A robotics laboratory studies how to control light arms whose links bend. It needs a three-axis research robot arm (base, shoulder and elbow, no wrist) with flexible links. The bending must be large enough to need active damping and must be measured near both ends of both links, in the arm's plane and across it. The links must come off and go back on in the same place, so that rigid ones can be fitted for comparison.

The arm stands on a laboratory table in a clean, dry room. A cabinet nearby supplies 48 V DC, a CAN bus and two independent stop channels; either channel alone must take away the drive torque. If power fails, the arm must hold its payload in any pose. Two arms a year are wanted. This is a premium instrument: good measurement matters more than cost.

| Need | Target or limit |
|---|---|
| Payload at full reach | 5 kg |
| Reach from shoulder axis | at least 600 mm |
| Base range | at least ±150° |
| Shoulder range, from upright | at least ±90° |
| Elbow range, from straight | at least ±120° |
| Joint speed | at least 150°/s |
| First natural frequency with payload | 5 to 10 Hz |
| Sag from payload, arm level | at most 2 mm |
| Mass | at most 18 kg |
| Height, arm upright | at most 1,200 mm |
| Foot | within a 240 mm circle |
| Table fixing | eight M8 on a 183 mm circle |
| Tool face | ISO 9409-1-40-4-M6 |
| Supply | 48 V, about 800 W continuous, 42 A peak |

**Design reasoning**

**Where the arm should bend**

Two targets pull against each other. A payload on a spring with a natural frequency f sags by g/(2πf)². Even at 10 Hz that is 2.5 mm, and the limit is 2 mm. So the softness can't lie in the direction of gravity. I make the links stiff in the arm's plane and soft across it.

A round tube fails the other way. At 80 mm diameter with a 2 mm wall and 681 mm length, it moves 0.2 mm under 49 N, which puts 5 kg at about 35 Hz. A deep, narrow I section does what I want: two chords far apart carry the weight, and their small width sets the sideways stiffness. I open the web into crossed diagonals to save mass.

The upper arm is 345 mm between axes, 80 mm deep and 28 mm wide. The forearm is 336 mm to the tool face, 64 mm deep and 18 mm wide. Both narrow toward the far end, and their chords are 4.5 mm thick at mid-length. I estimate that 49 N across the plane moves the tool 4.4 mm with the arm straight and 5.9 mm with the elbow bent. With 5 kg, √(k/m)/2π gives 7.5 and 6.5 Hz.

I size the links for a blocked tool while the base pushes at its peak of 157 N m and the elbow stands at a right angle. With the upper arm upright and the forearm level, the force is 157/0.336 = 467 N, and it also twists the upper arm by 157 N m. The chords take that twist as opposite sideways forces of 2.2 kN, 72 mm apart. At the hub, where I thicken each chord to about 8.4 mm, twist and bending together come to roughly 315 MPa. With the corners of the lattice I reckon on 390 MPa. Aluminium 6061 yields near 275 MPa, so the links are 7075-T6, at 0.78 of yield.

**Three hollow joints**

I estimate 3.2 kg for the upper arm with the elbow drive, and 0.9 kg for the forearm. Held level, the payload asks 5 × 9.81 × 0.681 = 33 N m of the shoulder. The upper arm's mass, all counted at the elbow, adds 11, and the forearm 5, so the total is 49 N m at most. The elbow needs about 18 N m.

I could put the elbow motor at the shoulder and drive by belt. That saves at most 11 N m, and puts an unmeasured spring between motor and link, in an arm built to study measured springs. So each drive sits on its own axis.

Strain wave gears give a high ratio without backlash and leave the middle open. A size 20 set is rated at 40 N m, too little for the shoulder. Size 25 gives 67 rated and 157 peak. The base uses the same joint, and the elbow takes size 20, with 82 N m peak. With the cup held and the ring driving, the ratio is 101. The large motor's 1.3 N m makes 131 N m before losses, so the gear sets the limit. The elbow's 0.6 N m makes 61 N m before losses, against 40 rated. At 3,000 rpm the joints turn at 178°/s.

A crossed roller bearing carries each output. The rotor shaft runs in two 6806 ball bearings, preloaded by a wave spring with 200 N against an estimated 130 N of thrust from the cam. A spring-applied brake of 1.2 N m holds 1.2 × 101 = 121 N m at the joint. Each joint has one encoder on the rotor and an absolute one on the output.

**Carrying the joints**

The base drive hangs inside a pedestal tube of 165 mm outside and 145 mm bore, which keeps the shoulder axis down at 380 mm. A bell-shaped turret turns above it, with an upright 13 mm plate for the shoulder drive. The forearm runs on the near side of the upper arm, so the tool's middle passes only 11 mm beside the base axis.

**Stopping a runaway**

The controller limits all axes, but it can fail. At full speed the payload and links hold ½ × 2.9 × 3.05² = 13 J about the shoulder. With the geared-up rotor and the sinking load, I allow 35 J, and rely on the stop channels to cut the motor. The upper arm meets one of two polyurethane tube springs at 104°. In 95 Shore A, with 4.9 kN at 14 mm, each would take about 34 J, which falls short, and the shoulder plate leaves no room for thicker ones. So I take the same size in 55 Shore D and specify 6.2 kN at 14 mm: ½ × 6.2 × 14 = 43 J, about a quarter more than the 35 J. But the arm covers only 13 of the spring's 20 mm, so each needs a stiff cap to spread the load. This stop must be tested at full speed.

The base can use almost a full turn, so its stop must be narrow. An 8 mm pin in the turret meets a 6 mm lug at 170.4°. Peak torque puts 157/0.051 = 3.1 kN on the pin. That bends it to some 860 MPa, just under the 900 where tempered 42CrMo4 yields. In a crash it should bend at about 5.5 kN, spare the gear, and be renewed. Both margins are thin, so a sample is to be tested.

**Leads and electronics**

With the drives in the cabinet, the motor, brake and encoder leads of two joints would all have to pass through the base. I put a drive board in each joint instead. Then only a power lead of 5 mm and a bus lead of 4 mm run on from the base to the elbow. A tube of 18.4 mm bore turns with each output and keeps the leads off the rotor. An 18 mm conduit takes power and bus along the upper arm. Clips and a grommet keep pull and twist off the plugs. On each board, either stop channel is to cut the gate drivers' supply and the brake current by switches of its own.

Each link has two stations of four foil gauges. One pair, on opposite chords, reads bending in the plane; the other, at both edges of one chord, reads sideways bending and twist. Small amplifiers sit close by, so the signals travel on to the elbow's board in digital form.

**Making two a year**

No tooling pays at this volume. Most round pieces are turned and drilled from 6061. The plate and links are milled, each link in one piece, with inside corners of at least 3 mm for the cutter. Flat covers are cut by laser. Shafts, output flanges and the base's stop parts are 42CrMo4, and the cable tubes 304. One amplifier hood is printed in PA12. Motors, gears, bearings, brakes, encoders and connectors are bought.

Each link locates on a 30 mm pilot and a 4 mm dowel and is held by six screws, so a rigid link can take its place.

**Assembly and service**

Each joint is built as a unit: rotor, end shield, brake and encoder from the rear, then gear and output from the front, and last the output's encoder ring and the cap with the drive board from the rear. The gear screws are tightened while the rotor turns, so that the cam centres the mesh. The base unit drops into the pedestal. Turret, plate, shoulder, upper arm, elbow and forearm follow. Motor, brake and encoder leads are plugged in before each cap closes. Power, bus and gauge leads are laid before the turret's lid and the amplifier's hood go on, and are plugged in through the caps' windows. The leads inside have loops, so a drive board can be drawn out on its cap and unplugged; the base's comes out through the foot, with the arm off the table.

**Check against the brief**

- Payload: met; 49 of 67 N m at the shoulder, 18 of 40 at the elbow, with the payload's centre at the tool face. A centre 100 mm further out adds 5 N m to each.
- Reach: met, 681 against 600 mm.
- Ranges: met axis by axis, ±170°, ±100° and ±140° against ±150°, ±90° and ±120°. The controller must also limit combined poses: with the shoulder at 100° and the forearm hanging, the tool would lie 16 mm below the table top.
- Speed: met, about 175 against 150°/s.
- First frequency: 6 to 8 Hz by estimate, before the gears' give and the arm's own mass lower it; to be tested, as is whether the swing needs active damping.
- Sag: 0.4 of 2 mm from the links by estimate, and the gears add to it; their share is to be worked out from their stiffness, and the sum tested.
- Bending at both ends, in both directions: gauges provided. Each sideways pair mixes bending with twist, so a second pair is needed on the opposite chord. The forearm's tip station sees only about 30 microstrain for 49 N sideways and under 10 in the plane, so its signal is to be tested; if too weak, the station must move toward the elbow.
- Exchangeable links: return to the same place isn't shown. Play of 0.04 mm at the pilot and 0.02 at the dowel lets the tool shift (0.02 + 0.01)/25 × 681 = 0.8 mm each way, so the fits must be closer. Their leads must first be untied and unplugged.
- Mass: about 16 kg by estimate; to be weighed.
- Height: met, 1,061 of 1,200 mm. Foot: met, 210 of 240 mm. Table fixing and tool face: met, eight 9 mm holes on 183 mm and four M6 on 40 mm.
- Supply: 17 A continuous, or 816 W, and 37 A peak by estimate; to be tested.
- Holding without power: met, 121 against 49 N m.
- Stop channels: led to every board, but the boards' circuit isn't in the model yet; it must be drawn, and each channel tested alone.
- Volume: suited to two a year. Cost: not costed.

One more change is needed: the elbow has no mechanical stop, and with the upper arm upright, the tool would meet the shoulder plate past about 164°. Before release it needs a buffered stop just past 140° each way, sized for full speed with the payload, which adds some mass there. Its place has still to be worked out. Only 6 mm part the two links, so it would have to stand out from the upper arm's elbow ring and meet the forearm's chord some 50 mm from the axis, close to the root gauges and their leads. The model lacks this stop. Two other weak spots remain. The plugs stand in open windows, which suits only a clean, dry room. And the upper arm's peak stress leaves a modest margin, so I want it proved with a blocked tool before research begins; should it yield, its chords must be thickened. A tool blocked nearer the base axis sees more than 467 N, so the controller must lower the base's torque there to keep to that force.

design.py (build123d, millimetres) builds the pieces and their assembly, and ends with product, the parts list, where each made piece names the folder of its shop programs. Its other words: bodies: what moves as one, the first standing still; joins: how the copies of a body hold; joints: a tree, each at 0 in the pose drawn; couples: gears, screws, belts and cables; cables: drawn only; order: each copy with the way it comes from, and how far; show: about six seconds of the product at work; stands: false if it is held, hung or bolted down; mounted: what a wall, door or bench holds; in_place: wound, tied or threaded where it sits; yearly: how many are made in a year; spec: the ratings, loads, sizes and flows of such a product; drives: what moves each axis; tools: tool points with their payload; unit: two parts of one bought reducer or screw; tolerances: datums, sizes and fits that matter, by piece. Part 1 of 3:

FILE: design.py
"""Three-axis research arm with flexible lattice links, strain gauges and hollow strain wave joints."""
import math
from dataclasses import dataclass
from functools import cache
from typing import NamedTuple

from build123d import *


# ---------------------------------------------------------------- axes and pose
SHOULDER_Z = 380
UPPER_L, FORE_L = 345, 336
UPPER_LEAN, ELBOW_BEND = 25, 94  # from upright, from straight
BASE_RANGE, SHOULDER_RANGE, ELBOW_RANGE = 170, 100, 140  # each way
RATIO = 101  # 200-tooth cup held, 202-tooth ring driven
PAYLOAD_KG = 5

# ---------------------------------------------------------------- fits and threads
SLIP, BOND, EDGE = 0.04, 0.1, 0.5  # play of a pilot, play of a bonded stator, lead-in chamfer
SNUG, CLOSE = 0.01, 0.02  # play of the gear's pilots, and of the registers that carry a bearing
RUN_OUT = 0.025  # of the turned seats and registers of a joint, to each other
TIGHT, EASY = -0.02, 0.02  # under- and oversize reamers: the hole that holds a pin, and the one that slips over it
PITCH = {2.5: 0.45, 3: 0.5, 4: 0.7, 5: 0.8, 6: 1}
CORE = {2.5: 2.05, 3: 2.5, 4: 3.3, 5: 4.2, 6: 5}
CLEAR = {2.5: 2.9, 3: 3.4, 4: 4.5, 5: 5.5, 6: 6.6, 8: 9}
HEAD = {2.5: 4.5, 3: 5.5, 4: 7, 5: 8.5, 6: 10}
KEY = {2.5: 2, 3: 2.5, 4: 3, 5: 4, 6: 5}
COUNTERBORE = {2.5: 5, 3: 6.5, 4: 8, 6: 11}
SUNK_HEAD = 2.24  # ISO 10642, times the thread
POINT = 140  # carbide drills
DOWEL_D, DOWEL_L = 4, 12

# ---------------------------------------------------------------- pedestal
FOOT_D, FOOT_T, FOOT_BORE, FOOT_PCD, FOOT_HOLES = 210, 8, 120, 183, 8
TUBE_D, TUBE_BORE, TUBE_L = 165, 145, 185
TUBE_SEAT_D, TUBE_SEAT = 165.3, 1.5
TUBE_SCREWS, TUBE_PHASE = 8, 22.5
TOP_D, TOP_T, RING_T = 185, 8, 10
DISC_D, DISC_T, DISC_SPIGOT, DISC_SPIGOT_D = 176, 5, 12, TUBE_BORE - 0.1
GUARD_BORE, GUARD_T, GUARD_SPAN, GUARD_R = 128, 10, 135, 2
INLET_Z, INLET_D, INLET_FLANGE, INLET_PITCH, INLET_SINK = 45, 20, 26, 19.8, 2  # M23 flange socket
INLET_ANGLE = 90 - TUBE_PHASE  # midway between two table bolts
HOLDER_ANGLE, HOLDER_Z, HOLDER_SIZE = 130, 70, (11, 16, 12)  # the clip that keeps the base's twist from the plugs
POWER_LEAD_D, BUS_LEAD_D, LEAD_X = 5, 4, 3  # the two leads of the chain, side by side
TRUNK_D, STRAIN_LEAD_D = POWER_LEAD_D + BUS_LEAD_D, 2
TUBE_Z = FOOT_T - TUBE_SEAT
TOP_Z = TUBE_Z + TUBE_L - TUBE_SEAT
RING_Z = TOP_Z + TOP_T
DISC_Z = RING_Z + RING_T
HANG_D, HANG_T, HANG_PCD, HANG_SCREWS, HANG_Z = 140, 6, 128, 8, -59  # flange of the base motor housing

# ---------------------------------------------------------------- turret and shoulder plate
TURRET_D, SKIRT_BORE, SKIRT_GAP = 122, 116, 1.5
DECK_T, TURRET_H, ROOM_D = 10, 39, 76
GROMMET_W, GROMMET_L, GROMMET_Y, GROMMET_SQUEEZE, GROMMET_RIB = 21, 19, -60, 0.5, 4
LEAD_SLOT_W = GROMMET_W - GROMMET_SQUEEZE
LEAD_SLOT_Z = TURRET_H - LEAD_SLOT_W
LID_T, LID_PCD, LID_SCREW_ANGLE = 2, 115, 52  # each way from the front, where a key clears the shoulder
PLATE_Y, PLATE_W, PLATE_T, PLATE_SEAT, PLATE_BLEND = -16, 119, 13, 2, 30
PLATE_GAP = 0.5  # under the plate's foot: the dowels alone set its height
ARCH_W, ARCH_H, ARCH_R = 26, 24, 7
PLATE_SCREW_X, PLATE_SCREW_H, PLATE_DOWEL_X = 46, (9, 22), 38.5  # above the deck
COLLAR_D, COLLAR_BORE = 120, 110.1
BAND_D, BAND_L = 119, 13

# ---------------------------------------------------------------- end stops of base and shoulder, for full speed with the payload
BLOCK_ANGLE, BLOCK_W, BLOCK_T, BLOCK_BOLTS, LUG_W, LUG_H = 120, 12, 5, 4, 6, 16
STOP_PIN_D, BASE_PIN_L, SHOULDER_PIN_L, BUFFER_STRETCH = 8, 42, 35, 0.3
BASE_BUFFER_D, BASE_BUFFER_L, PIN_ROOM_D, PIN_ROOM = 11, 8, 13, 9  # the base's pin bends in this room
SHOULDER_BUFFER_D, SHOULDER_BUFFER_L, SHOULDER_PIN_X, SHOULDER_PIN_Y = 20, 45, 33, 7.3

# ---------------------------------------------------------------- sizes that all joints share
BOLTS, BOLT_PHASE, SPLINE_SCREWS, LINK_SCREWS = 12, 15, 8, 6
HAT_T, HAT_SPIGOT, DIAPHRAGM_T, GEAR_PILOT, SEAL_T = 3, 1.5, 0.5, 1.8, 3.5
BEARING_BORE, BEARING_D, BEARING_W, BEARING_LIP, SPRING_T = 30, 42, 7, 38.5, 3.5  # 6806
BEARING_SEAT_D = BEARING_BORE + 0.01  # m5
SHAFT_BORE, SHAFT_END_D, SHAFT_FLAT, MAGNET_BORE, SHAFT_COLLAR_D = 23.5, 28, 13, 34, 38
NECK_BORE, NECK_L = 22.5, 15  # gap seal between rotor shaft and cable tube
CAM_BACK, CAM_SINK, CLIP_D, CLIP_T, CLIP_GROOVE = -5, 3.5, 26.6, 1.5, 1.6  # DIN 471, 28
NOSE_D, SHIELD_T, SHIELD_BOSS_D, SHIELD_BOSS = 46, 4, 47, 5
NOTCH_W, NOTCH_R = 10, 29
BRAKE_D, BRAKE_L, BRAKE_PCD, BRAKE_HUB_Z, BRAKE_FLOAT = 62, 11, 55, 5.5, 0.8
MOUNT_T, MOUNT_BORE, MOUNT_PILOT_D, MOUNT_PILOT = 4, 47, 50, 0.8
READER_T, READER_ANGLE, READER_CHORD, TRACK_T, TRACK_GAP, TRACK_SETTING = 1.6, 330, 12, 2.5, 0.8, 1.2
WAY_BORE, WAY_D, WAY_SEAT_D, FLANGE_BORE, PILOT_D, PILOT_H, LINK_BORE = 18.4, 22, 21, 19, 30, 2, 20
TAIL_BORE, TAIL_D, TAIL_W = 20, 27, 4  # 6704, the cable tube's rear bearing
TAIL_SEAT_D = TAIL_D - 0.01  # M6
TAIL_FLOAT = 0.5  # between that bearing and the tube's shoulder, which keeps it in its seat
BOARD_D, BOARD_BORE, BOARD_T, BOARD_BACK = 75, 24, 1.6, 26  # its underside lies this far behind the end shield
BOARD_HOLE, BOARD_SCREWS = 2.7, [(22, 25), (-22, 25), (-31, -11), (31, -11)]
PAD_T, PAD_FREE, PAD_SIZE, PAD_AT = 1, 1.25, (46, 15), (0, -21)
CAP_T, CAP_BORE, CAP_SPIGOT, SPIGOT_BORE, POCKET_D, POST_D, POCKET_R = 3.5, 24.5, 3, 77, 76, 7, 2.5
PORT_R, RELIEF_SIZE, RELIEF = 2.5, (13, 6), 1.5  # the relief clears the motor socket's pins
# Posts with a P-clip, which keep the pull and twist of the leads from the plugs: place and turn on the shoulder's and the elbow's cap
SHOULDER_POSTS, ELBOW_POSTS = [((31, 5), 200)], [((25, -19), 190), ((-25, -19), 0)]
POST_FLATS, POST_L, POST_STUD, P_CLIP_W, P_CLIP_T = 5.5, 25, 4, 8, 1
# Sockets of the drive board: place, size with the plug in
POWER_AT, POWER_SIZE = [(7.5, 31), (-7.5, 31)], (10.2, 5.2, 18)
BUS_AT, BUS_SIZE = [(7, 22), (-7, 22)], (10.8, 4.3, 7.3)
STRAIN_AT, STRAIN_SIZE = [(20, 6.5), (-20, 6.5)], (13.3, 4.3, 7.3)
MOTOR_AT, MOTOR_SIZE = (0, -34.2), (13.6, 5.2, 11)
POWER_PITCH, POWER_HOLE, MOTOR_PITCH, MOTOR_HOLE = 5, 1.8, 3.5, 1.9  # pins of the XT30 and the MR30
BRAKE_AT, BRAKE_SIZE = (-33.8, 2), (5.8, 4.3, 7.3)
ENCODER_AT, ENCODER_SIZE = (30, 1), (10, 6, 3)
PORTS = [((0, 26.5), (30, 17)), *((at, (8, 16)) for at in STRAIN_AT)]  # windows for the plugs: middle, size

# ---------------------------------------------------------------- rear face of the shoulder
HEAT_D, HEAT_BOSS_D, HEAT_BOSS, ELBOW_BOSS = 110, 31, 6, 2
COVER_T, KEYHOLE_D, SECTOR_R, SECTOR_ANGLE, SECTOR_TURN = 1.5, 54, 50, 72, 15

# ---------------------------------------------------------------- lattice links
CHORD_T, LIP, STRUT_W = 4.5, 0.6, 3
CHORD_BEND_R, CHANNEL_BEND_R, CROSS_R = 60, 30, 3
ELBOW_RING_D, ELBOW_FLOOR, RING_BLEND, RING_LAND_R = 95, 8, 35, 52
RING_SEAT, RING_RELIEF_D = 13, 90.5  # only the bearing is located
TIP_BAR_X, TIP_BLEND, TIP_SLOT, TIP_SCREW_Y = 314, 5, 1.5, 10.5
TOOL_FLANGE_D, TOOL_FLANGE_T, TOOL_FLANGE_X, TOOL_SEAT, TOOL_DOWEL_X = 63, 9, 321, 4, 18
TOOL_D, TOOL_PCD, TOOL_PILOT_D, TOOL_PILOT, TOOL_PIN_D = 50, 40, 25, 6.2, 6  # ISO 9409-1-40-4-M6: 50 h8, 25 H7 at least 6 deep, 6 H7
TOOL_T = FORE_L - TOOL_FLANGE_X - TOOL_FLANGE_T + TOOL_SEAT
AMP_SIZE, AMP_T, TAPE_T, AMP_PLUG = (28, 10), 1, 1, (5, 7, 3)
AMP_PLUG_X, AMP_PAD_X, AMP_PAD_PITCH = -11.5, 12.5, 1.8
HOOD_SIZE, HOOD_WALL, HOOD_SLOT = (31, 13, 15), 1.2, (9, 8)
GAUGE_SIZE, GAUGE_INSET = (9, 5, 0.2), 3  # of a side gauge from the chord's edge
CONDUIT_D, CONDUIT_ROOT, CONDUIT_BORE, CONDUIT_PITCH = 18, 16.2, 15, 4
SLEEVE_D, SLEEVE_BORE, TIE_W, TIE_T = 11, 9, 2.5, 0.9
END_CROSS_W, MIDDLE_CROSS_W, FORE_CROSS_W = 8.8, 10.2, 7  # where a tie goes round two crossed diagonals


@dataclass(frozen=True)
class Joint:
    """One size of joint. z runs along the axis toward the output, from the face that is bolted to the mount"""
    size: int
    ring_d: float  # crossed roller bearing
    ring_l: float
    race_d: float
    ring_bore: float
    seal_d: float
    bolt: float
    bolt_pcd: float
    mount_bore: float
    pitch_d: float  # strain wave set
    hat_bore: float
    spline_d: float
    spline_z: float
    spline_pcd: float
    flange_d: float  # output flange
    flange_z: float
    link_screw: float
    link_pcd: float
    stator_d: float  # motor
    stator_bore: float
    stack: float
    stator_l: float
    wall_z: float
    shield_z: float  # rear face of the end shield
    housing_d: float
    rear_bore: float
    shield_pcd: float
    cap_pcd: float

    @property
    def front_z(self):
        return -self.ring_l - HAT_T

    @property
    def stack_z(self):
        return self.wall_z - 1 - (self.stator_l - self.stack) / 2

    @property
    def clip_z(self):
        return self.spline_z - CAM_SINK

    @property
    def board_z(self):
        return self.shield_z - BOARD_BACK

    @property
    def cap_z(self):
        return self.board_z - PAD_T

    @property
    def reader_z(self):
        return self.shield_z - BRAKE_L - MOUNT_T - READER_T


BIG = Joint(size=25, ring_d=110, ring_l=19, race_d=85, ring_bore=68, seal_d=93, bolt=4, bolt_pcd=102, mount_bore=91,
            pitch_d=64, hat_bore=84, spline_d=85, spline_z=9, spline_pcd=76, flange_d=89, flange_z=18, link_screw=6, link_pcd=50,
            stator_d=85, stator_bore=53, stack=16, stator_l=27, wall_z=-26, shield_z=-60, housing_d=114, rear_bore=98, shield_pcd=92.5, cap_pcd=104)
SMALL = Joint(size=20, ring_d=90, ring_l=14, race_d=69, ring_bore=54, seal_d=76, bolt=3, bolt_pcd=83, mount_bore=76,
              pitch_d=51, hat_bore=68, spline_d=70, spline_z=7, spline_pcd=61.5, flange_d=74, flange_z=14, link_screw=4, link_pcd=42,
              stator_d=69, stator_bore=44, stack=10, stator_l=17, wall_z=-19, shield_z=-42, housing_d=90, rear_bore=80, shield_pcd=74.5, cap_pcd=85)
JOINTS = (BIG, BIG, SMALL)
BASE_MOUNT_Z = DISC_Z - DISC_SPIGOT - HANG_Z
TURRET_Z = BASE_MOUNT_Z + BIG.flange_z
SKIRT_L = TURRET_Z - DISC_Z - DISC_T - SKIRT_GAP
PLATE_DROP = SHOULDER_Z - TURRET_Z - DECK_T


def between(corners, x):
    (x0, y0), (x1, y1) = next(pair for pair in zip(corners, corners[1:]) if x <= pair[1][0])
    return y0 + (y1 - y0) * (x - x0) / (x1 - x0)


class Link(NamedTuple):
    """A lattice link: x along it from the axis that carries it, z along that axis."""
    joint: Joint
    width: float
    web: float
    edge: list  # outer face of a chord
    chord: list  # its thickness
    nodes: list  # where the diagonals meet the chords
    node_r: float
    corner_r: tuple  # of the channel, at the hub and at the far end
    head_sink: float

    def height(self, x):
        return between(self.edge, x)

    def rise(self, x):
        """Inner face of a chord."""
        return self.height(x) - between(self.chord, x)

    @property
    def hub_r(self):
        return self.edge[0][1]

    @property
    def channel(self):
        return (self.width - self.web) / 2

    @property
    def crossings(self):
        rise = [self.rise(x) for x in self.nodes]
        return [a + (b - a) * p / (p + q) for a, b, p, q in zip(self.nodes, self.nodes[1:], rise, rise[1:])]


# The base's peak torque on a blocked tool, with the elbow at a right angle, is 467 N across the arm's plane, and twists the upper arm.
# Widths, webs and the chords' thickening at root and neck bear that at 0.8 of yield
UPPER = Link(BIG, 28, 6, edge=[(0, 40), (231, 40), (261, 35), (314, 25)], chord=[(0, 11), (102, CHORD_T), (231, CHORD_T), (261, 5.5), (314, 9)],
             nodes=[45, 102, 156, 204, 261], node_r=6, corner_r=(10, 7), head_sink=20)
FORE = Link(SMALL, 18, 3, edge=[(0, 32), (256, 31), (287, 26.5), (TIP_BAR_X, 15), (TOOL_FLANGE_X + TIP_SLOT, 15)], chord=[(0, 6.5), (121, CHORD_T), (FORE_L, CHORD_T)],
            nodes=[36, 77, 121, 178, 235, 287], node_r=4.5, corner_r=(8, 4), head_sink=12)


# ================================================================ features
class Holes(NamedTuple):
    """A pattern of like holes. They start on "face" and run against its normal."""
    name: str
    kind: str  # "clear", "counterbore", "countersink", "tap", "ream" or "recess"
    size: float  # the screw, pin or recess
    face: Plane
    spots: list
    depth: float
    blind: bool = False
    sink: float = 0
    play: float = 0

    @property
    def finished_d(self):
        return round(self.size + self.play, 2) if self.kind in ("tap", "ream") else self.drill_d

    @property
    def drill_depth(self):
        return self.depth + (2 * PITCH[self.size] if self.kind == "tap" and self.blind else 0)

    @property
    def drill_d(self):
        if self.kind in ("ream", "recess"):
            return self.size - 0.2 * (self.kind == "ream")
        return (CORE if self.kind == "tap" else CLEAR)[self.size]

    @property
    def places(self):
        return [self.face.location * Pos(x, y) for x, y in self.spots]


def polar(r, angle):
    return r * math.cos(math.radians(angle)), r * math.sin(math.radians(angle))


def pitch_circle(pcd, count, start=0):
    return [polar(pcd / 2, start + 360 * k / count) for k in range(count)]


def top(z):
    return Plane.XY.offset(z)


def under(z):
    """A face that looks down; y on it is the piece's y, mirrored."""
    return Plane((0, 0, z), x_dir=(1, 0, 0), z_dir=(0, 0, -1))


def chamfered(profile):
    """(radius, z) corners of a turned profile that is given as (diameter, z) or (diameter, z, chamfer)."""
    corners, out = [Vector(p[0] / 2, p[1]) for p in profile], []
    for k, p in enumerate(profile):
        here, beside = corners[k], (corners[k - 1], corners[(k + 1) % len(corners)])
        out += [here + (q - here).normalized() * p[2] for q in beside] if len(p) > 2 else [here]
    return [(round(q.X, 4), round(q.Y, 4)) for q in out]


def half_section(profile):
    with BuildSketch(Plane.XZ) as sketch:
        Polygon(*chamfered(profile), align=None)
    return sketch.sketch


def ring_profile(outer, bore, z0, z1, edge=0.3):
    return [(bore, z0, edge), (outer, z0, edge), (outer, z1, edge), (bore, z1, edge)]


def hole_tool(h):
    """The room that one hole of a pattern takes."""
    d = h.finished_d
    mouth = {"counterbore": lambda: [(COUNTERBORE[h.size], 0), (COUNTERBORE[h.size], -h.sink), (d, -h.sink)],
             "countersink": lambda: [(SUNK_HEAD * h.size, 0), (d, -(SUNK_HEAD * h.size - d) / 2)]}.get(h.kind, lambda: [(d, 0)])()
    cone = h.drill_d / 2 / math.tan(math.radians(POINT / 2))
    floor = [(h.drill_d, -h.depth), (h.drill_d, -h.drill_depth), (0, -h.drill_depth - cone)] if h.blind else [(0, -h.depth)]
    with BuildPart() as tool:
        revolve(half_section(list(dict.fromkeys([(0, 0), *mouth, (d, -h.depth), *floor]))), Axis.Z)
    return tool.part


def drill(*patterns):
    for h in patterns:
        tool = hole_tool(h)
        with Locations(*h.places):
            add(tool, mode=Mode.SUBTRACT)


def threads(*patterns):
    return [{"male": False, "d": h.size, "pitch": PITCH[h.size], "from": list(p.position), "to": list((p * Pos(0, 0, -h.depth)).position)}
            for h in patterns if h.kind == "tap" for p in h.places]


def turned(profile, *patterns):
    """A piece that is one revolved profile with its holes."""
    with BuildPart() as part:
        revolve(half_section(profile), Axis.Z)
        drill(*patterns)
    return part.part


# ================================================================ pedestal
TUBE_SPOTS = pitch_circle((TUBE_D + TUBE_BORE) / 2, TUBE_SCREWS, TUBE_PHASE)
GUARD_SPOTS = TUBE_SPOTS[:3]

FOOT_PROFILE = [(FOOT_BORE, 0, EDGE), (FOOT_D, 0, EDGE), (FOOT_D, FOOT_T, 1), (TUBE_SEAT_D, FOOT_T, EDGE), (TUBE_SEAT_D, TUBE_Z), (FOOT_BORE, TUBE_Z, EDGE)]
FOOT_DRILLING = [Holes("table bolts", "clear", 8, under(0), pitch_circle(FOOT_PCD, FOOT_HOLES), FOOT_T),
                 Holes("tube screws", "countersink", 5, under(0), TUBE_SPOTS, TUBE_Z)]


def make_foot_flange():
    return turned(FOOT_PROFILE, *FOOT_DRILLING)


TUBE_PROFILE = ring_profile(TUBE_D, TUBE_BORE, 0, TUBE_L, EDGE)
INLET_FACE = Plane((0, TUBE_D / 2 - INLET_SINK, INLET_Z), x_dir=(0, 0, 1), z_dir=(0, 1, 0))
INLET_SPOTS = pitch_circle(INLET_PITCH * math.sqrt(2), 4, 45)
INLET_SEAT, INLET_SEAT_R = INLET_FLANGE + 6, 6
END_SPOTS = pitch_circle((TUBE_D + TUBE_BORE) / 2, TUBE_SCREWS)  # one pair is in line with the inlet
TUBE_DRILLING = [Holes("top screws", "tap", 5, top(TUBE_L), END_SPOTS, 12, True),
                 Holes("foot screws", "tap", 5, under(0), END_SPOTS, 12, True),
                 Holes("inlet screws", "tap", 2.5, INLET_FACE, INLET_SPOTS, 10.5)]


def make_pedestal_tube():
    with BuildPart() as tube:
        revolve(half_section(TUBE_PROFILE), Axis.Z)
        with BuildSketch(INLET_FACE):  # seat and hole of the inlet socket
            RectangleRounded(INLET_SEAT, INLET_SEAT, INLET_SEAT_R)
        extrude(amount=INLET_SINK, mode=Mode.SUBTRACT)
        with BuildSketch(INLET_FACE):
            Circle(INLET_D / 2)
        extrude(amount=-12, mode=Mode.SUBTRACT)
        drill(*TUBE_DRILLING)
    return tube.part


TOP_PROFILE = [(TUBE_BORE, TUBE_SEAT, EDGE), (TUBE_SEAT_D, TUBE_SEAT), (TUBE_SEAT_D, 0, EDGE), (TOP_D, 0, 1), (TOP_D, TOP_T, 1), (TUBE_BORE, TOP_T, EDGE)]
TOP_DRILLING = [Holes("tube screws", "clear", 5, top(TOP_T), TUBE_SPOTS, TOP_T - TUBE_SEAT)]


def make_top_flange():
    return turned(TOP_PROFILE, *TOP_DRILLING)


RING_PROFILE = ring_profile(TOP_D, TUBE_BORE, 0, RING_T, EDGE)
RING_DRILLING = [Holes("tube screws", "clear", 5, top(RING_T), TUBE_SPOTS, RING_T)]


def make_spacer_ring():
    return turned(RING_PROFILE, *RING_DRILLING)


HANG_SPOTS = pitch_circle(HANG_PCD, HANG_SCREWS)
DISC_PROFILE = [(BIG.housing_d, -DISC_SPIGOT, EDGE), (DISC_SPIGOT_D, -DISC_SPIGOT, EDGE), (DISC_SPIGOT_D, 0), (DISC_D, 0, EDGE), (DISC_D, DISC_T, EDGE), (BIG.housing_d, DISC_T, EDGE)]
DISC_DRILLING = [Holes("tube screws", "countersink", 5, top(DISC_T), TUBE_SPOTS, DISC_T),
                 Holes("housing screws", "tap", 5, under(-DISC_SPIGOT), HANG_SPOTS, 10, True)]


def make_top_disc():
    return turned(DISC_PROFILE, *DISC_DRILLING)


GUARD_DRILLING = [Holes("tube screws", "countersink", 5, top(GUARD_T), GUARD_SPOTS, GUARD_T)]


def guard_outline():
    with BuildSketch() as sketch:
        Circle(DISC_D / 2)
        Circle(GUARD_BORE / 2, mode=Mode.SUBTRACT)
        Polygon((0, 0), *(polar(DISC_D, GUARD_SPAN * k / 2) for k in range(3)), align=None, mode=Mode.INTERSECT)
        fillet(sketch.vertices(), GUARD_R)
    return sketch.sketch


def make_rim_guard():
    """The raised arc on the far side of the top disc, which fends loose leads off the turning skirt."""
    with BuildPart() as guard:
        extrude(guard_outline(), GUARD_T)
        drill(*GUARD_DRILLING)
    return guard.part


# ================================================================ turret and shoulder plate
def link_holes(g, z, sink):
    """The holes that fix every link to its output flange, from the face turned away from it."""
    return [Holes("flange screws", "counterbore", g.link_screw, top(z), pitch_circle(g.link_pcd, LINK_SCREWS, 30), z, sink=sink),
            Holes("clocking dowel", "ream", DOWEL_D, top(z), [(-g.link_pcd / 2, 0)], z, play=EASY)]


PILOT_SEAT = PILOT_H + 0.5
TURRET_PROFILE = [(LINK_BORE, PILOT_SEAT, EDGE), (PILOT_D, PILOT_SEAT), (PILOT_D, 0, EDGE), (SKIRT_BORE, 0), (SKIRT_BORE, -SKIRT_L, EDGE), (TURRET_D, -SKIRT_L, EDGE),
                  (TURRET_D, TURRET_H, EDGE), (ROOM_D, TURRET_H, EDGE), (ROOM_D, DECK_T), (LINK_BORE, DECK_T, 1.5)]
LID_SPOTS = [polar(LID_PCD / 2, a) for a in (270 - LID_SCREW_ANGLE, 270 + LID_SCREW_ANGLE)]
PLATE_SCREWS = [(side * PLATE_SCREW_X, h) for side in (1, -1) for h in PLATE_SCREW_H]
PLATE_DOWELS = [(side * PLATE_DOWEL_X, sum(PLATE_SCREW_H) / 2) for side in (1, -1)]
PLATE_FACE = Plane((0, PLATE_Y, DECK_T), x_dir=(-1, 0, 0), z_dir=(0, 1, 0))
BASE_PIN_AT = polar(BIG.bolt_pcd / 2, BLOCK_ANGLE + 180)
TURRET_DRILLING = [*link_holes(BIG, DECK_T, 6),
                   Holes("base stop pin", "ream", STOP_PIN_D, top(TURRET_H), [BASE_PIN_AT], TURRET_H, play=TIGHT),
                   Holes("lid screws", "tap", 3, top(TURRET_H), LID_SPOTS, 8, True),
                   Holes("shoulder stop pins", "ream", STOP_PIN_D, top(DECK_T), [(side * SHOULDER_PIN_X, SHOULDER_PIN_Y) for side in (1, -1)], DECK_T, play=EASY)]
PIN_ROOM_DRILLING = Holes("base stop pin to bend", "recess", PIN_ROOM_D, under(0), [(BASE_PIN_AT[0], -BASE_PIN_AT[1])], PIN_ROOM)
TURRET_SIDE_DRILLING = [Holes("plate screws", "tap", 5, PLATE_FACE, PLATE_SCREWS, 14, True),
                        Holes("plate dowels", "ream", DOWEL_D, PLATE_FACE, PLATE_DOWELS, DOWEL_L / 2 + 0.5, True, play=TIGHT)]


def make_turret():
    """The bell over the base gear. Its front half rises under the shoulder, and the plate stands against it."""
    with BuildPart() as turret:
        revolve(half_section(TURRET_PROFILE), Axis.Z)
        with Locations((0, PLATE_Y, DECK_T)):
            Box(TURRET_D + 2, TURRET_D, TURRET_H, align=(Align.CENTER, Align.MIN, Align.MIN), mode=Mode.SUBTRACT)
        with Locations((0, 0, LEAD_SLOT_Z)):
            Box(LEAD_SLOT_W, TURRET_D, TURRET_H, align=(Align.CENTER, Align.MAX, Align.MIN), mode=Mode.SUBTRACT)
        with Locations((0, PLATE_Y, DECK_T)), GridLocations(PLATE_W + PLATE_T, 0, 2, 1):  # flats that carry the plate's edges down to the disc
            Box(PLATE_T, PLATE_T, DECK_T + SKIRT_L, align=(Align.CENTER, Align.MIN, Align.MAX), mode=Mode.SUBTRACT)
        drill(*TURRET_DRILLING, PIN_ROOM_DRILLING, *TURRET_SIDE_DRILLING)
    return turret.part


def make_turret_lid():
    with BuildPart() as lid:
        with BuildSketch() as sketch:
            Circle(TURRET_D / 2)
            with Locations((0, PLATE_Y - 0.4)):
                Rectangle(TURRET_D, TURRET_D, align=(Align.CENTER, Align.MIN), mode=Mode.SUBTRACT)
            fillet(sketch.vertices(), 1)
            with Locations(*LID_SPOTS):
                Circle(CLEAR[3] / 2, mode=Mode.SUBTRACT)
            with Locations((0, GROMMET_Y + GROMMET_L / 2)):  # takes the grommet's rib
                SlotCenterToCenter(GROMMET_W, GROMMET_RIB + 0.2, mode=Mode.SUBTRACT)
        extrude(amount=LID_T)
    return lid.part


PLATE_DRILLING = [Holes("gear bolts", "clear", BIG.bolt, top(PLATE_T), pitch_circle(BIG.bolt_pcd, BOLTS), PLATE_T - PLATE_SEAT),
                  Holes("turret screws", "clear", 5, top(PLATE_T), [(x, h - PLATE_DROP) for x, h in PLATE_SCREWS], PLATE_T),
                  Holes("turret dowels", "ream", DOWEL_D, top(PLATE_T), [(x, h - PLATE_DROP) for x, h in PLATE_DOWELS], PLATE_T, play=EASY)]


def plate_outline():
    with BuildSketch() as sketch:
        Circle(TURRET_D / 2)
        Rectangle(PLATE_W, PLATE_DROP - PLATE_GAP, align=(Align.CENTER, Align.MAX))
        fillet([v for v in sketch.vertices() if -TURRET_D / 2 < v.Y < -1], PLATE_BLEND)
        with Locations((0, -PLATE_DROP)):
            RectangleRounded(ARCH_W, 2 * ARCH_H, ARCH_R, mode=Mode.SUBTRACT)
    return sketch.sketch


def seat_profile(seat_d, bore, depth, through):
    """The room of a pilot seat that opens at z = 0, with its lead-in and the bore behind it."""
    way = math.copysign(1, through)
    return [(0, 0), (seat_d + 2 * EDGE, 0), (seat_d, way * EDGE), (seat_d, depth), (bore, depth), (bore, through), (0, through)]


def make_shoulder_plate():
    with BuildPart() as plate:
        extrude(plate_outline(), PLATE_T)
        revolve(half_section(seat_profile(BIG.ring_d, BIG.mount_bore, PLATE_SEAT, PLATE_T)), Axis.Z, mode=Mode.SUBTRACT)
        drill(*PLATE_DRILLING)
    return plate.part


COLLAR_PROFILE = ring_profile(COLLAR_D, COLLAR_BORE, BIG.front_z + 0.2, -PLATE_SEAT, EDGE)


def make_shoulder_collar():
    """The band that covers the shoulder's bearing, between the plate and the motor housing."""
    return turned(COLLAR_PROFILE)


BLOCK_SPAN = 360 / BOLTS * (BLOCK_BOLTS - 1)
BLOCK_CIRCLE = pitch_circle(BIG.bolt_pcd, BOLTS, -BLOCK_SPAN / 2)
BLOCK_DRILLING = Holes("gear bolts", "clear", BIG.bolt, top(BLOCK_T), BLOCK_CIRCLE[:BLOCK_BOLTS], BLOCK_T)


def block_outline():
    with BuildSketch() as sketch:
        with BuildLine(mode=Mode.PRIVATE) as middle:
            CenterArc((0, 0), BIG.bolt_pcd / 2, -BLOCK_SPAN / 2, BLOCK_SPAN)
        SlotArc(middle.wire(), BLOCK_W)
    return sketch.sketch


def make_stop_block():
    """Under four of the base's gear bolts; the turret's pin meets its lug from either side"""
    with BuildPart() as block:
        extrude(block_outline(), LUG_H, dir=(0, 0, 1))
        with Locations((0, 0, BLOCK_T)), GridLocations(0, BIG.ring_d + LUG_W, 1, 2):
            Box(2 * BIG.ring_d, BIG.ring_d, LUG_H, align=(Align.CENTER, Align.CENTER, Align.MIN), mode=Mode.SUBTRACT)
        drill(BLOCK_DRILLING)
    return block.part


def base_pin_profile(stock=0):
    d = STOP_PIN_D + 2 * stock
    return [(0, 0), (d, 0, EDGE + stock), (d, BASE_PIN_L, EDGE + stock), (0, BASE_PIN_L)]


def make_base_stop_pin():
    """Tempered tough. It bears the peak torque; in a crash it bends at 5.5 kN, below the gear's limit, takes 25 J and is renewed"""
    return turned(base_pin_profile())


def bolt_spots(g):
    return pitch_circle(g.bolt_pcd, BOLTS, BOLT_PHASE)


def spline_spots(g):
    return pitch_circle(g.spline_pcd, SPLINE_SCREWS, 22.5)


def shield_spots(g):
    return pitch_circle(g.shield_pcd, 3, 90)


def cap_spots(g):
    return pitch_circle(g.cap_pcd, 4, 45)


def bearing_screws(g):
    """Two screws that keep bearing and flexspline on the housing until the gear bolts are in."""
    return Holes("bearing screws", "counterbore", 2.5, top(0), pitch_circle(g.bolt_pcd, 2), g.ring_l, sink=BEARING_SCREW_IN - g.front_z - BEARING_SCREW_L)


BRAKE_SPOTS, READER_SPOTS = pitch_circle(BRAKE_PCD, 3, 90), [polar(BRAKE_PCD / 2, READER_ANGLE + side * 45) for side in (-1, 1)]
SHIELD_SCREW_L, BEARING_SCREW_L, BEARING_SCREW_IN = 20, 20, 5.6


def housing_profile(g, outside):
    """Bearing nose, pilot for the flexspline, stator seat, seat of the end shield and the room for the boards."""
    seat_z = g.wall_z + 0.5 + BEARING_W + SPRING_T
    nose_z, pilot_z, shield_z = seat_z + 1.5, g.front_z + GEAR_PILOT, g.shield_z + SHIELD_T
    rear_z = g.cap_z - CAP_T + 0.2
    mouth = ([(g.housing_d - SLIP, rear_z, EDGE), (HEAT_D, rear_z, 0.3), (HEAT_D, g.cap_z)] if g is BIG else [(g.housing_d - SLIP, g.cap_z, EDGE)])
    return [(BEARING_LIP, nose_z, 0.3), (NOSE_D, nose_z, EDGE), (NOSE_D, pilot_z), (g.hat_bore - SNUG, pilot_z, 0.3), (g.hat_bore - SNUG, g.front_z), *outside, *mouth,
            (g.rear_bore, g.cap_z, EDGE), (g.rear_bore, shield_z), (g.stator_d, shield_z, EDGE), (g.stator_d, g.stack_z), (g.stator_d - 2.5, g.stack_z), (g.stator_d - 2.5, g.wall_z),
            (BEARING_D, g.wall_z, EDGE), (BEARING_D, seat_z), (BEARING_LIP, seat_z)]


def shield_screw_z(g):
    return g.shield_z + SHIELD_SCREW_L


def housing_drilling(g):
    return [Holes("gear bolts", "tap", g.bolt, top(g.front_z), bolt_spots(g), 2.5 * g.bolt, True),
            Holes("shield screws", "counterbore", 2.5, top(g.front_z), shield_spots(g), g.front_z - g.shield_z - SHIELD_T, sink=g.front_z - shield_screw_z(g)),
            Holes("cap screws", "tap", 2.5, under(g.cap_z), cap_spots(g), 8, True),
            Holes("bearing screws", "tap", 2.5, top(g.front_z), bearing_screws(g).spots, 7, True)]


SHOULDER_HOUSING_PROFILE = housing_profile(BIG, [(BAND_D, BIG.front_z, EDGE), (BAND_D, BIG.front_z - BAND_L, 1), (BIG.housing_d - SLIP, BIG.front_z - BAND_L)])
BASE_HOUSING_PROFILE = housing_profile(BIG, [(BIG.housing_d - SLIP, BIG.front_z, EDGE), (BIG.housing_d - SLIP, HANG_Z), (HANG_D, HANG_Z, EDGE),
                                             (HANG_D, HANG_Z - HANG_T, EDGE), (BIG.housing_d - SLIP, HANG_Z - HANG_T)])
ELBOW_HOUSING_PROFILE = housing_profile(SMALL, [(SMALL.housing_d - SLIP, SMALL.front_z, EDGE)])
HANG_DRILLING = Holes("disc screws", "clear", 5, under(HANG_Z - HANG_T), HANG_SPOTS, HANG_T)


def make_base_housing():
    return turned(BASE_HOUSING_PROFILE, *housing_drilling(BIG), HANG_DRILLING)


def make_shoulder_housing():
    return turned(SHOULDER_HOUSING_PROFILE, *housing_drilling(BIG))


def make_elbow_housing():
    return turned(ELBOW_HOUSING_PROFILE, *housing_drilling(SMALL))


def shaft_seats(g):
    """Diameter, from and to of the ground seats: cam, front bearing, magnet ring, rear bearing, brake disc with encoder ring."""
    end_d, hub_z = SHAFT_END_D - 0.02, g.shield_z - BRAKE_HUB_Z
    return [(end_d, CAM_BACK, g.spline_z), (BEARING_SEAT_D, g.wall_z + 0.5, g.wall_z + 1 + BEARING_W), (MAGNET_BORE - SLIP, g.shield_z + 3, g.stack_z + 1),
            (BEARING_SEAT_D, hub_z, g.shield_z + 3), (end_d, g.shield_z - BRAKE_L - TRACK_T, hub_z)]


def shaft_profile(g, stock=0):
    (end_d, _, _), (seat_d, front0, front1), (magnet_d, rear1, collar_z), _, (_, rear_z, rear0) = [(d + 2 * stock, *span) for d, *span in shaft_seats(g)]
    relief_d, abut_d = BEARING_BORE - 0.4, MAGNET_BORE - SLIP
    neck_z = g.spline_z - NECK_L
    return [(SHAFT_BORE, neck_z), (NECK_BORE, neck_z), (NECK_BORE, g.spline_z, 0.3), (end_d, g.spline_z, EDGE + stock), (end_d, CAM_BACK), (relief_d, CAM_BACK), (relief_d, front1 + 1), (seat_d, front1), (seat_d, front0),
            (abut_d, front0, 0.3), (abut_d, collar_z + 2), (SHAFT_COLLAR_D, collar_z + 2, 0.3), (SHAFT_COLLAR_D, collar_z, 0.3), (magnet_d, collar_z), (magnet_d, rear1, EDGE + stock),
            (seat_d, rear1), (seat_d, rear0, 0.3 + stock), (end_d, rear0), (end_d, rear_z, EDGE + stock), (SHAFT_BORE, rear_z, 0.3)]


def make_rotor_shaft(g=BIG):
    with BuildPart() as shaft:
        revolve(half_section(shaft_profile(g)), Axis.Z)
        with BuildSketch(top(g.clip_z)):  # circlip groove
            Circle(SHAFT_END_D / 2)
            Circle(CLIP_D / 2, mode=Mode.SUBTRACT)
        extrude(amount=CLIP_GROOVE, mode=Mode.SUBTRACT)
        for z, side in ((CAM_BACK, Align.MIN), (g.shield_z - BRAKE_HUB_Z, Align.MAX)):  # flats for the cam, the brake disc and the encoder
            with Locations((SHAFT_FLAT - 0.03, 0, z)):
                Box(5, SHAFT_END_D, 20, align=(Align.MIN, Align.CENTER, side), mode=Mode.SUBTRACT)
    return shaft.part


def make_elbow_rotor_shaft():
    return make_rotor_shaft(SMALL)


def shield_profile(g):
    seat_z = 3 - BEARING_W
    return [(BEARING_D, SHIELD_T, EDGE), (g.rear_bore - CLOSE, SHIELD_T, EDGE), (g.rear_bore - CLOSE, 0, EDGE), (SHIELD_BOSS_D - SLIP, 0), (SHIELD_BOSS_D - SLIP, -SHIELD_BOSS, EDGE),
            (BEARING_LIP, -SHIELD_BOSS), (BEARING_LIP, seat_z), (BEARING_D, seat_z)]


def shield_drilling(g):
    return [Holes("shield and brake screws", "tap", 2.5, top(SHIELD_T), shield_spots(g) + BRAKE_SPOTS, SHIELD_T)]


def notch_outline(g):
    with BuildSketch() as sketch:
        with Locations((0, -NOTCH_R)):
            RectangleRounded(NOTCH_W, g.rear_bore / 2 - NOTCH_R + 10, NOTCH_W / 2 - 1, align=(Align.CENTER, Align.MAX))
    return sketch.sketch


def make_end_shield(g=BIG):
    with BuildPart() as shield:
        revolve(half_section(shield_profile(g)), Axis.Z)
        extrude(notch_outline(g), SHIELD_T, mode=Mode.SUBTRACT)  # way for the motor leads
        drill(*shield_drilling(g))
    return shield.part


def make_elbow_end_shield():
    return make_end_shield(SMALL)


MOUNT_SINK = 2.7
MOUNT_PROFILE = [(MOUNT_BORE, MOUNT_PILOT), (MOUNT_PILOT_D - 0.1, MOUNT_PILOT, 0.3), (MOUNT_PILOT_D - 0.1, 0), (BRAKE_D, 0, 0.3), (BRAKE_D, -MOUNT_T), (MOUNT_BORE, -MOUNT_T, 0.3)]
MOUNT_DRILLING = [Holes("brake screws", "counterbore", 2.5, under(-MOUNT_T), [(x, -y) for x, y in BRAKE_SPOTS], MOUNT_T, sink=MOUNT_SINK),
                  Holes("reader screws", "tap", 2.5, under(-MOUNT_T), [(x, -y) for x, y in READER_SPOTS], MOUNT_T)]


def make_encoder_mount():
    return turned(MOUNT_PROFILE, *MOUNT_DRILLING)


def flange_profile(g):
    z, rim_z, room_d, room_z = g.flange_z, g.spline_z - 2, g.pitch_d + 2, g.spline_z + 1
    return [(FLANGE_BORE, z + PILOT_H, EDGE), (PILOT_D - SLIP, z + PILOT_H, EDGE), (PILOT_D - SLIP, z), (g.flange_d, z, EDGE), (g.flange_d, rim_z, 0.3), (g.spline_d, rim_z, EDGE),
            (g.spline_d, g.spline_z), (room_d, g.spline_z), (room_d, room_z), (WAY_SEAT_D, room_z, 0.3), (WAY_SEAT_D, z), (FLANGE_BORE, z)]


def flange_drilling(g):
    face, thick = top(g.flange_z), g.flange_z - g.spline_z
    return [Holes("spline screws", "counterbore", g.bolt, face, spline_spots(g), thick, sink=g.bolt + 0.4),
            Holes("link screws", "tap", g.link_screw, face, pitch_circle(g.link_pcd, LINK_SCREWS, 30), thick - 1),
            Holes("clocking dowel", "ream", DOWEL_D, face, [(-g.link_pcd / 2, 0)], thick - 1, play=TIGHT)]


def make_output_flange(g=BIG):
    return turned(flange_profile(g), *flange_drilling(g))


def make_elbow_output_flange():
    return make_output_flange(SMALL)


def boss_z(g):
    """End of the boss on a joint's cap, from the cap's inner face."""
    return -CAP_T - (HEAT_BOSS if g is BIG else ELBOW_BOSS)


def way_profile(g):
    """Seats for the output flange, for the encoder ring, with room to set it, and for the rear bearing, in which the tube slides and which its shoulder keeps off the drive board."""
    seat_d, tail_d, front_z = WAY_SEAT_D - SLIP, TAIL_BORE - SNUG, g.spline_z + 0.5
    track_z, tail_z, end_z = g.reader_z - TRACK_GAP + TRACK_SETTING, g.cap_z + TAIL_FLOAT, g.cap_z + boss_z(g)
    return [(WAY_BORE, g.flange_z, 0.2), (seat_d, g.flange_z, 0.3), (seat_d, front_z), (WAY_D, front_z), (WAY_D, track_z), (seat_d, track_z), (seat_d, tail_z, 0.2),
            (tail_d, tail_z), (tail_d, end_z, 0.3), (WAY_BORE, end_z, 0.3)]


def make_cable_tube(g=BIG):
    """Turns with the output, shields the harness from the rotor and brings the joint's angle to the rear encoder, beside its own bearing."""
    return turned(way_profile(g))


def make_elbow_cable_tube():
    return make_cable_tube(SMALL)


def cap_profile(g):
    """Seat of the cable tube's bearing, spigot for the housing, and the boss."""
    outer, spigot_d, mouth_d = HEAT_D - 0.2 if g is BIG else g.housing_d, g.rear_bore - CLOSE, TAIL_D + 2 * EDGE
    return [(CAP_BORE, -TAIL_W), (TAIL_SEAT_D, -TAIL_W), (TAIL_SEAT_D, -EDGE), (mouth_d, 0), (mouth_d, PAD_T), (SPIGOT_BORE, PAD_T), (SPIGOT_BORE, CAP_SPIGOT, 0.3), (spigot_d, CAP_SPIGOT, 0.3), (spigot_d, 0),
            (outer, 0, EDGE), (outer, -CAP_T, 0.3), (HEAT_BOSS_D, -CAP_T), (HEAT_BOSS_D, boss_z(g), 1), (CAP_BORE, boss_z(g), EDGE)]


def clip_posts(g):
    return SHOULDER_POSTS if g is BIG else ELBOW_POSTS


def cap_drilling(g):
    return [Holes("board screws", "tap", 2.5, top(PAD_T), BOARD_SCREWS, PAD_T + CAP_T),
            Holes("cap screws", "clear", 2.5, under(-CAP_T), cap_spots(g), CAP_T),
            Holes("clip posts", "tap", 3, top(0), [at for at, _ in clip_posts(g)], CAP_T)]


def pocket_outline():
    """The room under the drive board, which leaves a post at each of its screws."""
    with BuildSketch() as sketch:
        Circle(POCKET_D / 2)
        for x, y in BOARD_SCREWS:
            with Locations(Location((x, y), math.degrees(math.atan2(y, x))) * Pos(POST_D, 0)):
                SlotCenterToCenter(2 * POST_D, POST_D, mode=Mode.SUBTRACT)
        fillet([v for v in sketch.vertices() if abs(Vector(v).length - POCKET_D / 2) < 0.01 and abs(v.Y) > 0.01], POCKET_R)
    return sketch.sketch


def port_outlines():
    with BuildSketch() as sketch:
        for at, size in PORTS:
            with Locations(at):
                RectangleRounded(*size, PORT_R)
    return sketch.sketch


def relief_outline():
    with BuildSketch() as sketch:
        with Locations(MOTOR_AT):
            RectangleRounded(*RELIEF_SIZE, PORT_R)
    return sketch.sketch


def make_heat_plate(g=BIG):
    """Closes the housing, carries the cable tube's bearing and the drive board, and spreads the board's heat."""
    with BuildPart() as plate:
        revolve(half_section(cap_profile(g)), Axis.Z)
        extrude(pocket_outline(), PAD_T, dir=(0, 0, 1), mode=Mode.SUBTRACT)
        extrude(relief_outline(), RELIEF, both=True, mode=Mode.SUBTRACT)
        extrude(port_outlines(), CAP_T, both=True, mode=Mode.SUBTRACT)
        drill(*cap_drilling(g))
    return plate.part


def make_elbow_cap():
    return make_heat_plate(SMALL)


def make_rear_cover():
    with BuildSketch() as keyhole:
        Circle(SECTOR_R)
        Polygon((0, 0), *(polar(2 * SECTOR_R, 90 + side * SECTOR_ANGLE / 2) for side in (-1, 1)), align=None, mode=Mode.INTERSECT)
        Circle(KEYHOLE_D / 2)
        fillet([v for v in keyhole.vertices() if v.Y > 1], 2)
        with Locations(SHOULDER_POSTS[0][0]):  # clears the clip post
            SlotCenterToCenter(POST_FLATS, POST_FLATS + 2)
    with BuildPart() as cover:
        with BuildSketch():
            Circle(BIG.housing_d / 2)
            add(keyhole.sketch, mode=Mode.SUBTRACT)
            with Locations(*cap_spots(BIG)):
                Circle(CLEAR[2.5] / 2, mode=Mode.SUBTRACT)
        extrude(amount=COVER_T)
    return cover.part


def make_drive_board():
    with BuildPart() as board:
        with BuildSketch():
            Circle(BOARD_D / 2)
            Circle(BOARD_BORE / 2, mode=Mode.SUBTRACT)
            with Locations(*BOARD_SCREWS):
                Circle(BOARD_HOLE / 2, mode=Mode.SUBTRACT)
            with Locations(*POWER_AT), GridLocations(POWER_PITCH, 0, 2, 1):
                Circle(POWER_HOLE / 2, mode=Mode.SUBTRACT)
            with Locations(MOTOR_AT), GridLocations(MOTOR_PITCH, 0, 3, 1):
                Circle(MOTOR_HOLE / 2, mode=Mode.SUBTRACT)
        extrude(amount=BOARD_T)
    return board.part


# ================================================================ lattice links and tool flange
def band(side):
    """Corners of a shape that has this side, and its mirror image."""
    return [(x, -y) for x, y in side] + side[::-1]


def bends(sketch, link):
    return [v for v in sketch.vertices() if any(abs(v.X - x) < 0.01 for x, _ in link.edge[1:3])]


def link_outline(link):
    with BuildSketch() as sketch:
        Polygon(*band(link.edge), align=None)
        fillet(bends(sketch, link), CHORD_BEND_R)
        Circle(link.hub_r)
        if link is UPPER:
            with Locations((UPPER_L, 0)):
                Circle(ELBOW_RING_D / 2)
            fillet([v for v in sketch.vertices() if link.nodes[-1] + 20 < v.X < link.edge[-1][0]], RING_BLEND)
        else:
            fillet([v for v in sketch.vertices() if abs(v.X - TIP_BAR_X) < 0.01], TIP_BLEND)
    return sketch.sketch

def room_outline(link, inset):
    """The room between the chords, so far inside their inner faces. Hub, and ring or tip bar, keep the link's whole width."""
    xs = sorted({x for x, _ in link.edge + link.chord if x <= link.edge[-1][0]})
    with BuildSketch() as sketch:
        Polygon(*band([(x, link.rise(x) - inset) for x in xs]), align=None)
        Circle(link.hub_r + inset, mode=Mode.SUBTRACT)
        if link is UPPER:
            with Locations((UPPER_L, 0)):
                Circle(RING_LAND_R + inset, mode=Mode.SUBTRACT)
        else:
            with Locations((TIP_BAR_X - inset, 0)):
                Rectangle(20, 60, align=(Align.MIN, Align.CENTER), mode=Mode.SUBTRACT)
        for end, radius in zip((0, -1), link.corner_r):
            fillet(sketch.vertices().filter_by(lambda v: abs(v.Y) > 1).group_by(Axis.X)[end], radius - inset)
    return sketch.sketch


def channel_outline(link):
    """The channel on both sides of the web."""
    with BuildSketch() as sketch:
        add(room_outline(link, 0))
        fillet(bends(sketch, link), CHANNEL_BEND_R)
    return sketch.sketch


def window_outlines(link):
    """What the crossed diagonals leave open."""
    room, rise = room_outline(link, LIP), [link.rise(x) for x in link.nodes]
    with BuildSketch() as sketch:
        add(room)
        for x0, x1, y0, y1 in zip(link.nodes, link.nodes[1:], rise, rise[1:]):
            for side in (1, -1):
                with Locations(Location(((x0 + x1) / 2, side * (y0 - y1) / 2), -side * math.degrees(math.atan2(y0 + y1, x1 - x0)))):
                    Rectangle(math.hypot(x1 - x0, y0 + y1) + STRUT_W, STRUT_W, mode=Mode.SUBTRACT)
    rounded, smooth = [], [v.center() for arc in room.edges().filter_by(GeomType.CIRCLE) for v in arc.vertices()]
    for face in sketch.faces():
        corners = [v for v in face.vertices() if v.center() not in smooth]
        at_cross = [v.center() for v in corners if abs(v.Y) < 8]
        face = face.fillet_2d(link.node_r, [v for v in corners if abs(v.Y) >= 8])
        rounded.append(face.fillet_2d(CROSS_R, [v for v in face.vertices() if v.center() in at_cross]))
    return Sketch(rounded)


def link_drilling(link):
    ring = [Holes("gear bolts", "clear", SMALL.bolt, under(0), [(UPPER_L + x, y) for x, y in pitch_circle(SMALL.bolt_pcd, BOLTS)], ELBOW_FLOOR)]
    return link_holes(link.joint, link.width, link.head_sink) + ring * (link is UPPER)


ELBOW_SEAT_PROFILE = [(0, 0), (SMALL.mount_bore, 0), (SMALL.mount_bore, ELBOW_FLOOR), (SMALL.ring_d, ELBOW_FLOOR), (SMALL.ring_d, ELBOW_FLOOR + RING_SEAT),
                      (RING_RELIEF_D, ELBOW_FLOOR + RING_SEAT), (RING_RELIEF_D, UPPER.width - EDGE), (RING_RELIEF_D + 2 * EDGE, UPPER.width), (0, UPPER.width)]
TIP_FACE = Plane((TOOL_FLANGE_X + TIP_SLOT, 0, FORE.width / 2), x_dir=(0, 0, -1), z_dir=(1, 0, 0))
TIP_SPOTS = [(0, TIP_SCREW_Y), (0, -TIP_SCREW_Y)]
TIP_DRILLING = [Holes("flange screws", "tap", 3, TIP_FACE, TIP_SPOTS, 5.5, True), Holes("tool screw", "tap", 6, TIP_FACE, [(0, 0)], 10)]


def make_lattice(link):
    """An I section in one piece: two chords, and a web of crossed diagonals with thickened nodes."""
    with BuildPart() as part:
        extrude(link_outline(link), link.width)
        for z in (0, link.width - link.channel):
            extrude(top(z) * channel_outline(link), link.channel, dir=(0, 0, 1), mode=Mode.SUBTRACT)
        extrude(window_outlines(link), link.width, dir=(0, 0, 1), mode=Mode.SUBTRACT)
        revolve(half_section(seat_profile(PILOT_D, LINK_BORE, PILOT_SEAT, link.width)), Axis.Z, mode=Mode.SUBTRACT)
        if link is UPPER:
            revolve(Pos(UPPER_L, 0) * half_section(ELBOW_SEAT_PROFILE), Axis((UPPER_L, 0, 0), (0, 0, 1)), mode=Mode.SUBTRACT)
        else:
            drill(*TIP_DRILLING)
        drill(*link_drilling(link))
    return part.part


def make_upper_arm():
    return make_lattice(UPPER)


def make_forearm():
    return make_lattice(FORE)


TOOL_FLOOR = TOOL_FLANGE_T - TOOL_SEAT
TIP_SLOT_W = FORE.width + 0.1
TOOL_FLANGE_PROFILE = [(CLEAR[6], 0), (TOOL_FLANGE_D, 0, 1), (TOOL_FLANGE_D, TOOL_FLANGE_T, 1), (TOOL_D, TOOL_FLANGE_T, EDGE), (TOOL_D, TOOL_FLOOR), (CLEAR[6], TOOL_FLOOR)]
TOOL_FLANGE_DRILLING = [Holes("tip screws", "countersink", 3, top(TOOL_FLOOR), TIP_SPOTS, TOOL_FLOOR),
                        Holes("clocking dowel", "ream", DOWEL_D, top(TOOL_FLOOR), [(TOOL_DOWEL_X, 0)], TOOL_FLOOR, play=TIGHT)]


def make_tool_flange():
    with BuildPart() as flange:
        revolve(half_section(TOOL_FLANGE_PROFILE), Axis.Z)
        Box(TIP_SLOT_W, TOOL_FLANGE_D, TIP_SLOT, align=(Align.CENTER, Align.CENTER, Align.MIN), mode=Mode.SUBTRACT)  # clocks it on the tip bar
        drill(*TOOL_FLANGE_DRILLING)
    return flange.part


TOOL_WEB = TOOL_T - TOOL_PILOT
TOOL_PROFILE = [(CLEAR[6], 0), (TOOL_D - CLOSE, 0, EDGE), (TOOL_D - CLOSE, TOOL_T, EDGE), (TOOL_PILOT_D, TOOL_T, EDGE), (TOOL_PILOT_D, TOOL_WEB), (CLEAR[6], TOOL_WEB)]
TOOL_DRILLING = [Holes("tool screws", "tap", 6, top(TOOL_T), pitch_circle(TOOL_PCD, 4, 45), TOOL_T),
                 Holes("tool pin", "ream", TOOL_PIN_D, top(TOOL_T), [(-TOOL_PCD / 2, 0)], TOOL_T),
                 Holes("clocking dowel", "ream", DOWEL_D, top(TOOL_T), [(TOOL_DOWEL_X, 0)], TOOL_T, play=EASY),
                 Holes("centre screw", "countersink", 6, top(TOOL_WEB), [(0, 0)], TOOL_WEB)]


def make_tool_plate():
    """The bright tool face, to ISO 9409-1-40-4-M6."""
    return turned(TOOL_PROFILE, *TOOL_DRILLING)


def make_amplifier_board():
    with BuildPart() as board:
        with BuildSketch():
            RectangleRounded(*AMP_SIZE, 1)
        extrude(amount=AMP_T)
    return board.part


def make_amplifier_hood():
    """The small box on the upper arm's root, which shields the amplifier beside the stop."""
    length, width, height = HOOD_SIZE
    with BuildPart() as hood:
        with BuildSketch():
            RectangleRounded(length, width, HOOD_WALL + 0.5)
        extrude(amount=height)
        offset(amount=-HOOD_WALL, openings=hood.faces().sort_by(Axis.Z)[0])
        Box(length, *HOOD_SLOT, align=(Align.CENTER, Align.CENTER, Align.MIN), mode=Mode.SUBTRACT)
    return hood.part


# ================================================================ bought pieces, drawn simply to their catalogue sizes
def make_cap_screw(d, length):
    with BuildPart() as screw:
        revolve(half_section([(0, -length), (d, -length, 0.12 * d), (d, 0), (HEAD[d], 0), (HEAD[d], d, 0.1 * d), (0, d)]), Axis.Z)
        with BuildSketch(top(d)):
            RegularPolygon(KEY[d] / 2, 6, major_radius=False)
        extrude(amount=-0.55 * d, mode=Mode.SUBTRACT)
    return screw.part


def make_countersunk_screw(d, length):
    with BuildPart() as screw:
        revolve(half_section([(0, -length), (d, -length, 0.1 * d), (d, -(SUNK_HEAD - 1) * d / 2), (SUNK_HEAD * d, 0), (0, 0)]), Axis.Z)
        with BuildSketch():
            RegularPolygon((KEY[d] - (1 if d > 3 else 0.5)) / 2, 6, major_radius=False)
        extrude(amount=-0.44 * d, mode=Mode.SUBTRACT)
    return screw.part


def make_dowel(d=DOWEL_D, length=DOWEL_L):
    return turned([(0, 0), (d, 0, 0.1 * d), (d, length, 0.1 * d), (0, length)])


def through(d, spots, z):
    with BuildSketch(top(z)) as sketch:
        with Locations(*spots):
            Circle(d / 2)
    return sketch.sketch


def make_output_bearing_outer(g=BIG):
    bore, seat_z = g.race_d + 0.5, HAT_SPIGOT + 0.2 - g.ring_l
    return turned([(bore, seat_z), (g.mount_bore, seat_z), (g.mount_bore, -g.ring_l, 0.3), (g.ring_d, -g.ring_l, EDGE), (g.ring_d, 0, EDGE), (g.seal_d, 0, 0.3), (g.seal_d, -SEAL_T), (bore, -SEAL_T)],
                  Holes("gear bolts", "clear", g.bolt, top(0), bolt_spots(g), g.ring_l), bearing_screws(g))


def inner_ring_drilling(g):
    return Holes("spline screws", "tap", g.bolt, top(EDGE), spline_spots(g), 2.5 * g.bolt, True)


def make_output_bearing_inner(g=BIG):
    return turned(ring_profile(g.race_d, g.ring_bore, 1 - g.ring_l, EDGE), inner_ring_drilling(g))


def make_output_seal(g=BIG):
    """Drawn as it sits; when free, its rim is 0.25 larger and its lip 1 smaller"""
    case, lip = g.seal_d - 2, g.race_d + 2
    return turned([(g.race_d, -SEAL_T), (lip, -SEAL_T), (lip, -1.2), (case, -1.2), (case, -SEAL_T), (g.seal_d, -SEAL_T, 0.3), (g.seal_d, -0.2), (lip - 1, -0.2), (g.race_d, -2.5)])


def make_flexspline(g=BIG):
    """Hat type: flange with a pilot for the bearing, diaphragm and thin cup, whose teeth are left out"""
    z, bore, pilot_d = -g.ring_l, g.pitch_d - 1.6, g.mount_bore - SNUG
    return turned([(bore, g.spline_z), (g.pitch_d, g.spline_z), (g.pitch_d, z), (g.race_d + 1, z), (g.race_d + 1, z + HAT_SPIGOT), (pilot_d, z + HAT_SPIGOT, 0.3), (pilot_d, z),
                   (g.ring_d, z, 0.3), (g.ring_d, g.front_z, EDGE), (g.hat_bore, g.front_z, 0.3), (g.hat_bore, z - DIAPHRAGM_T), (bore, z - DIAPHRAGM_T)],
                  Holes("gear bolts", "clear", g.bolt, top(z), bolt_spots(g), HAT_T), Holes("bearing screws", "clear", 2.5, top(z), bearing_screws(g).spots, HAT_T))


def make_circular_spline(g=BIG):
    """With a pilot for the bearing's inner ring."""
    outer, bore, pilot_d, pilot_z = g.spline_d - SLIP, g.pitch_d + 0.4, g.ring_bore - SNUG, EDGE - HAT_SPIGOT
    return turned([(bore, pilot_z), (pilot_d, pilot_z, 0.3), (pilot_d, EDGE), (outer, EDGE, EDGE), (outer, g.spline_z, EDGE), (bore, g.spline_z, EDGE)],
                  Holes("spline screws", "clear", g.bolt, top(g.spline_z), spline_spots(g), g.spline_z - EDGE))
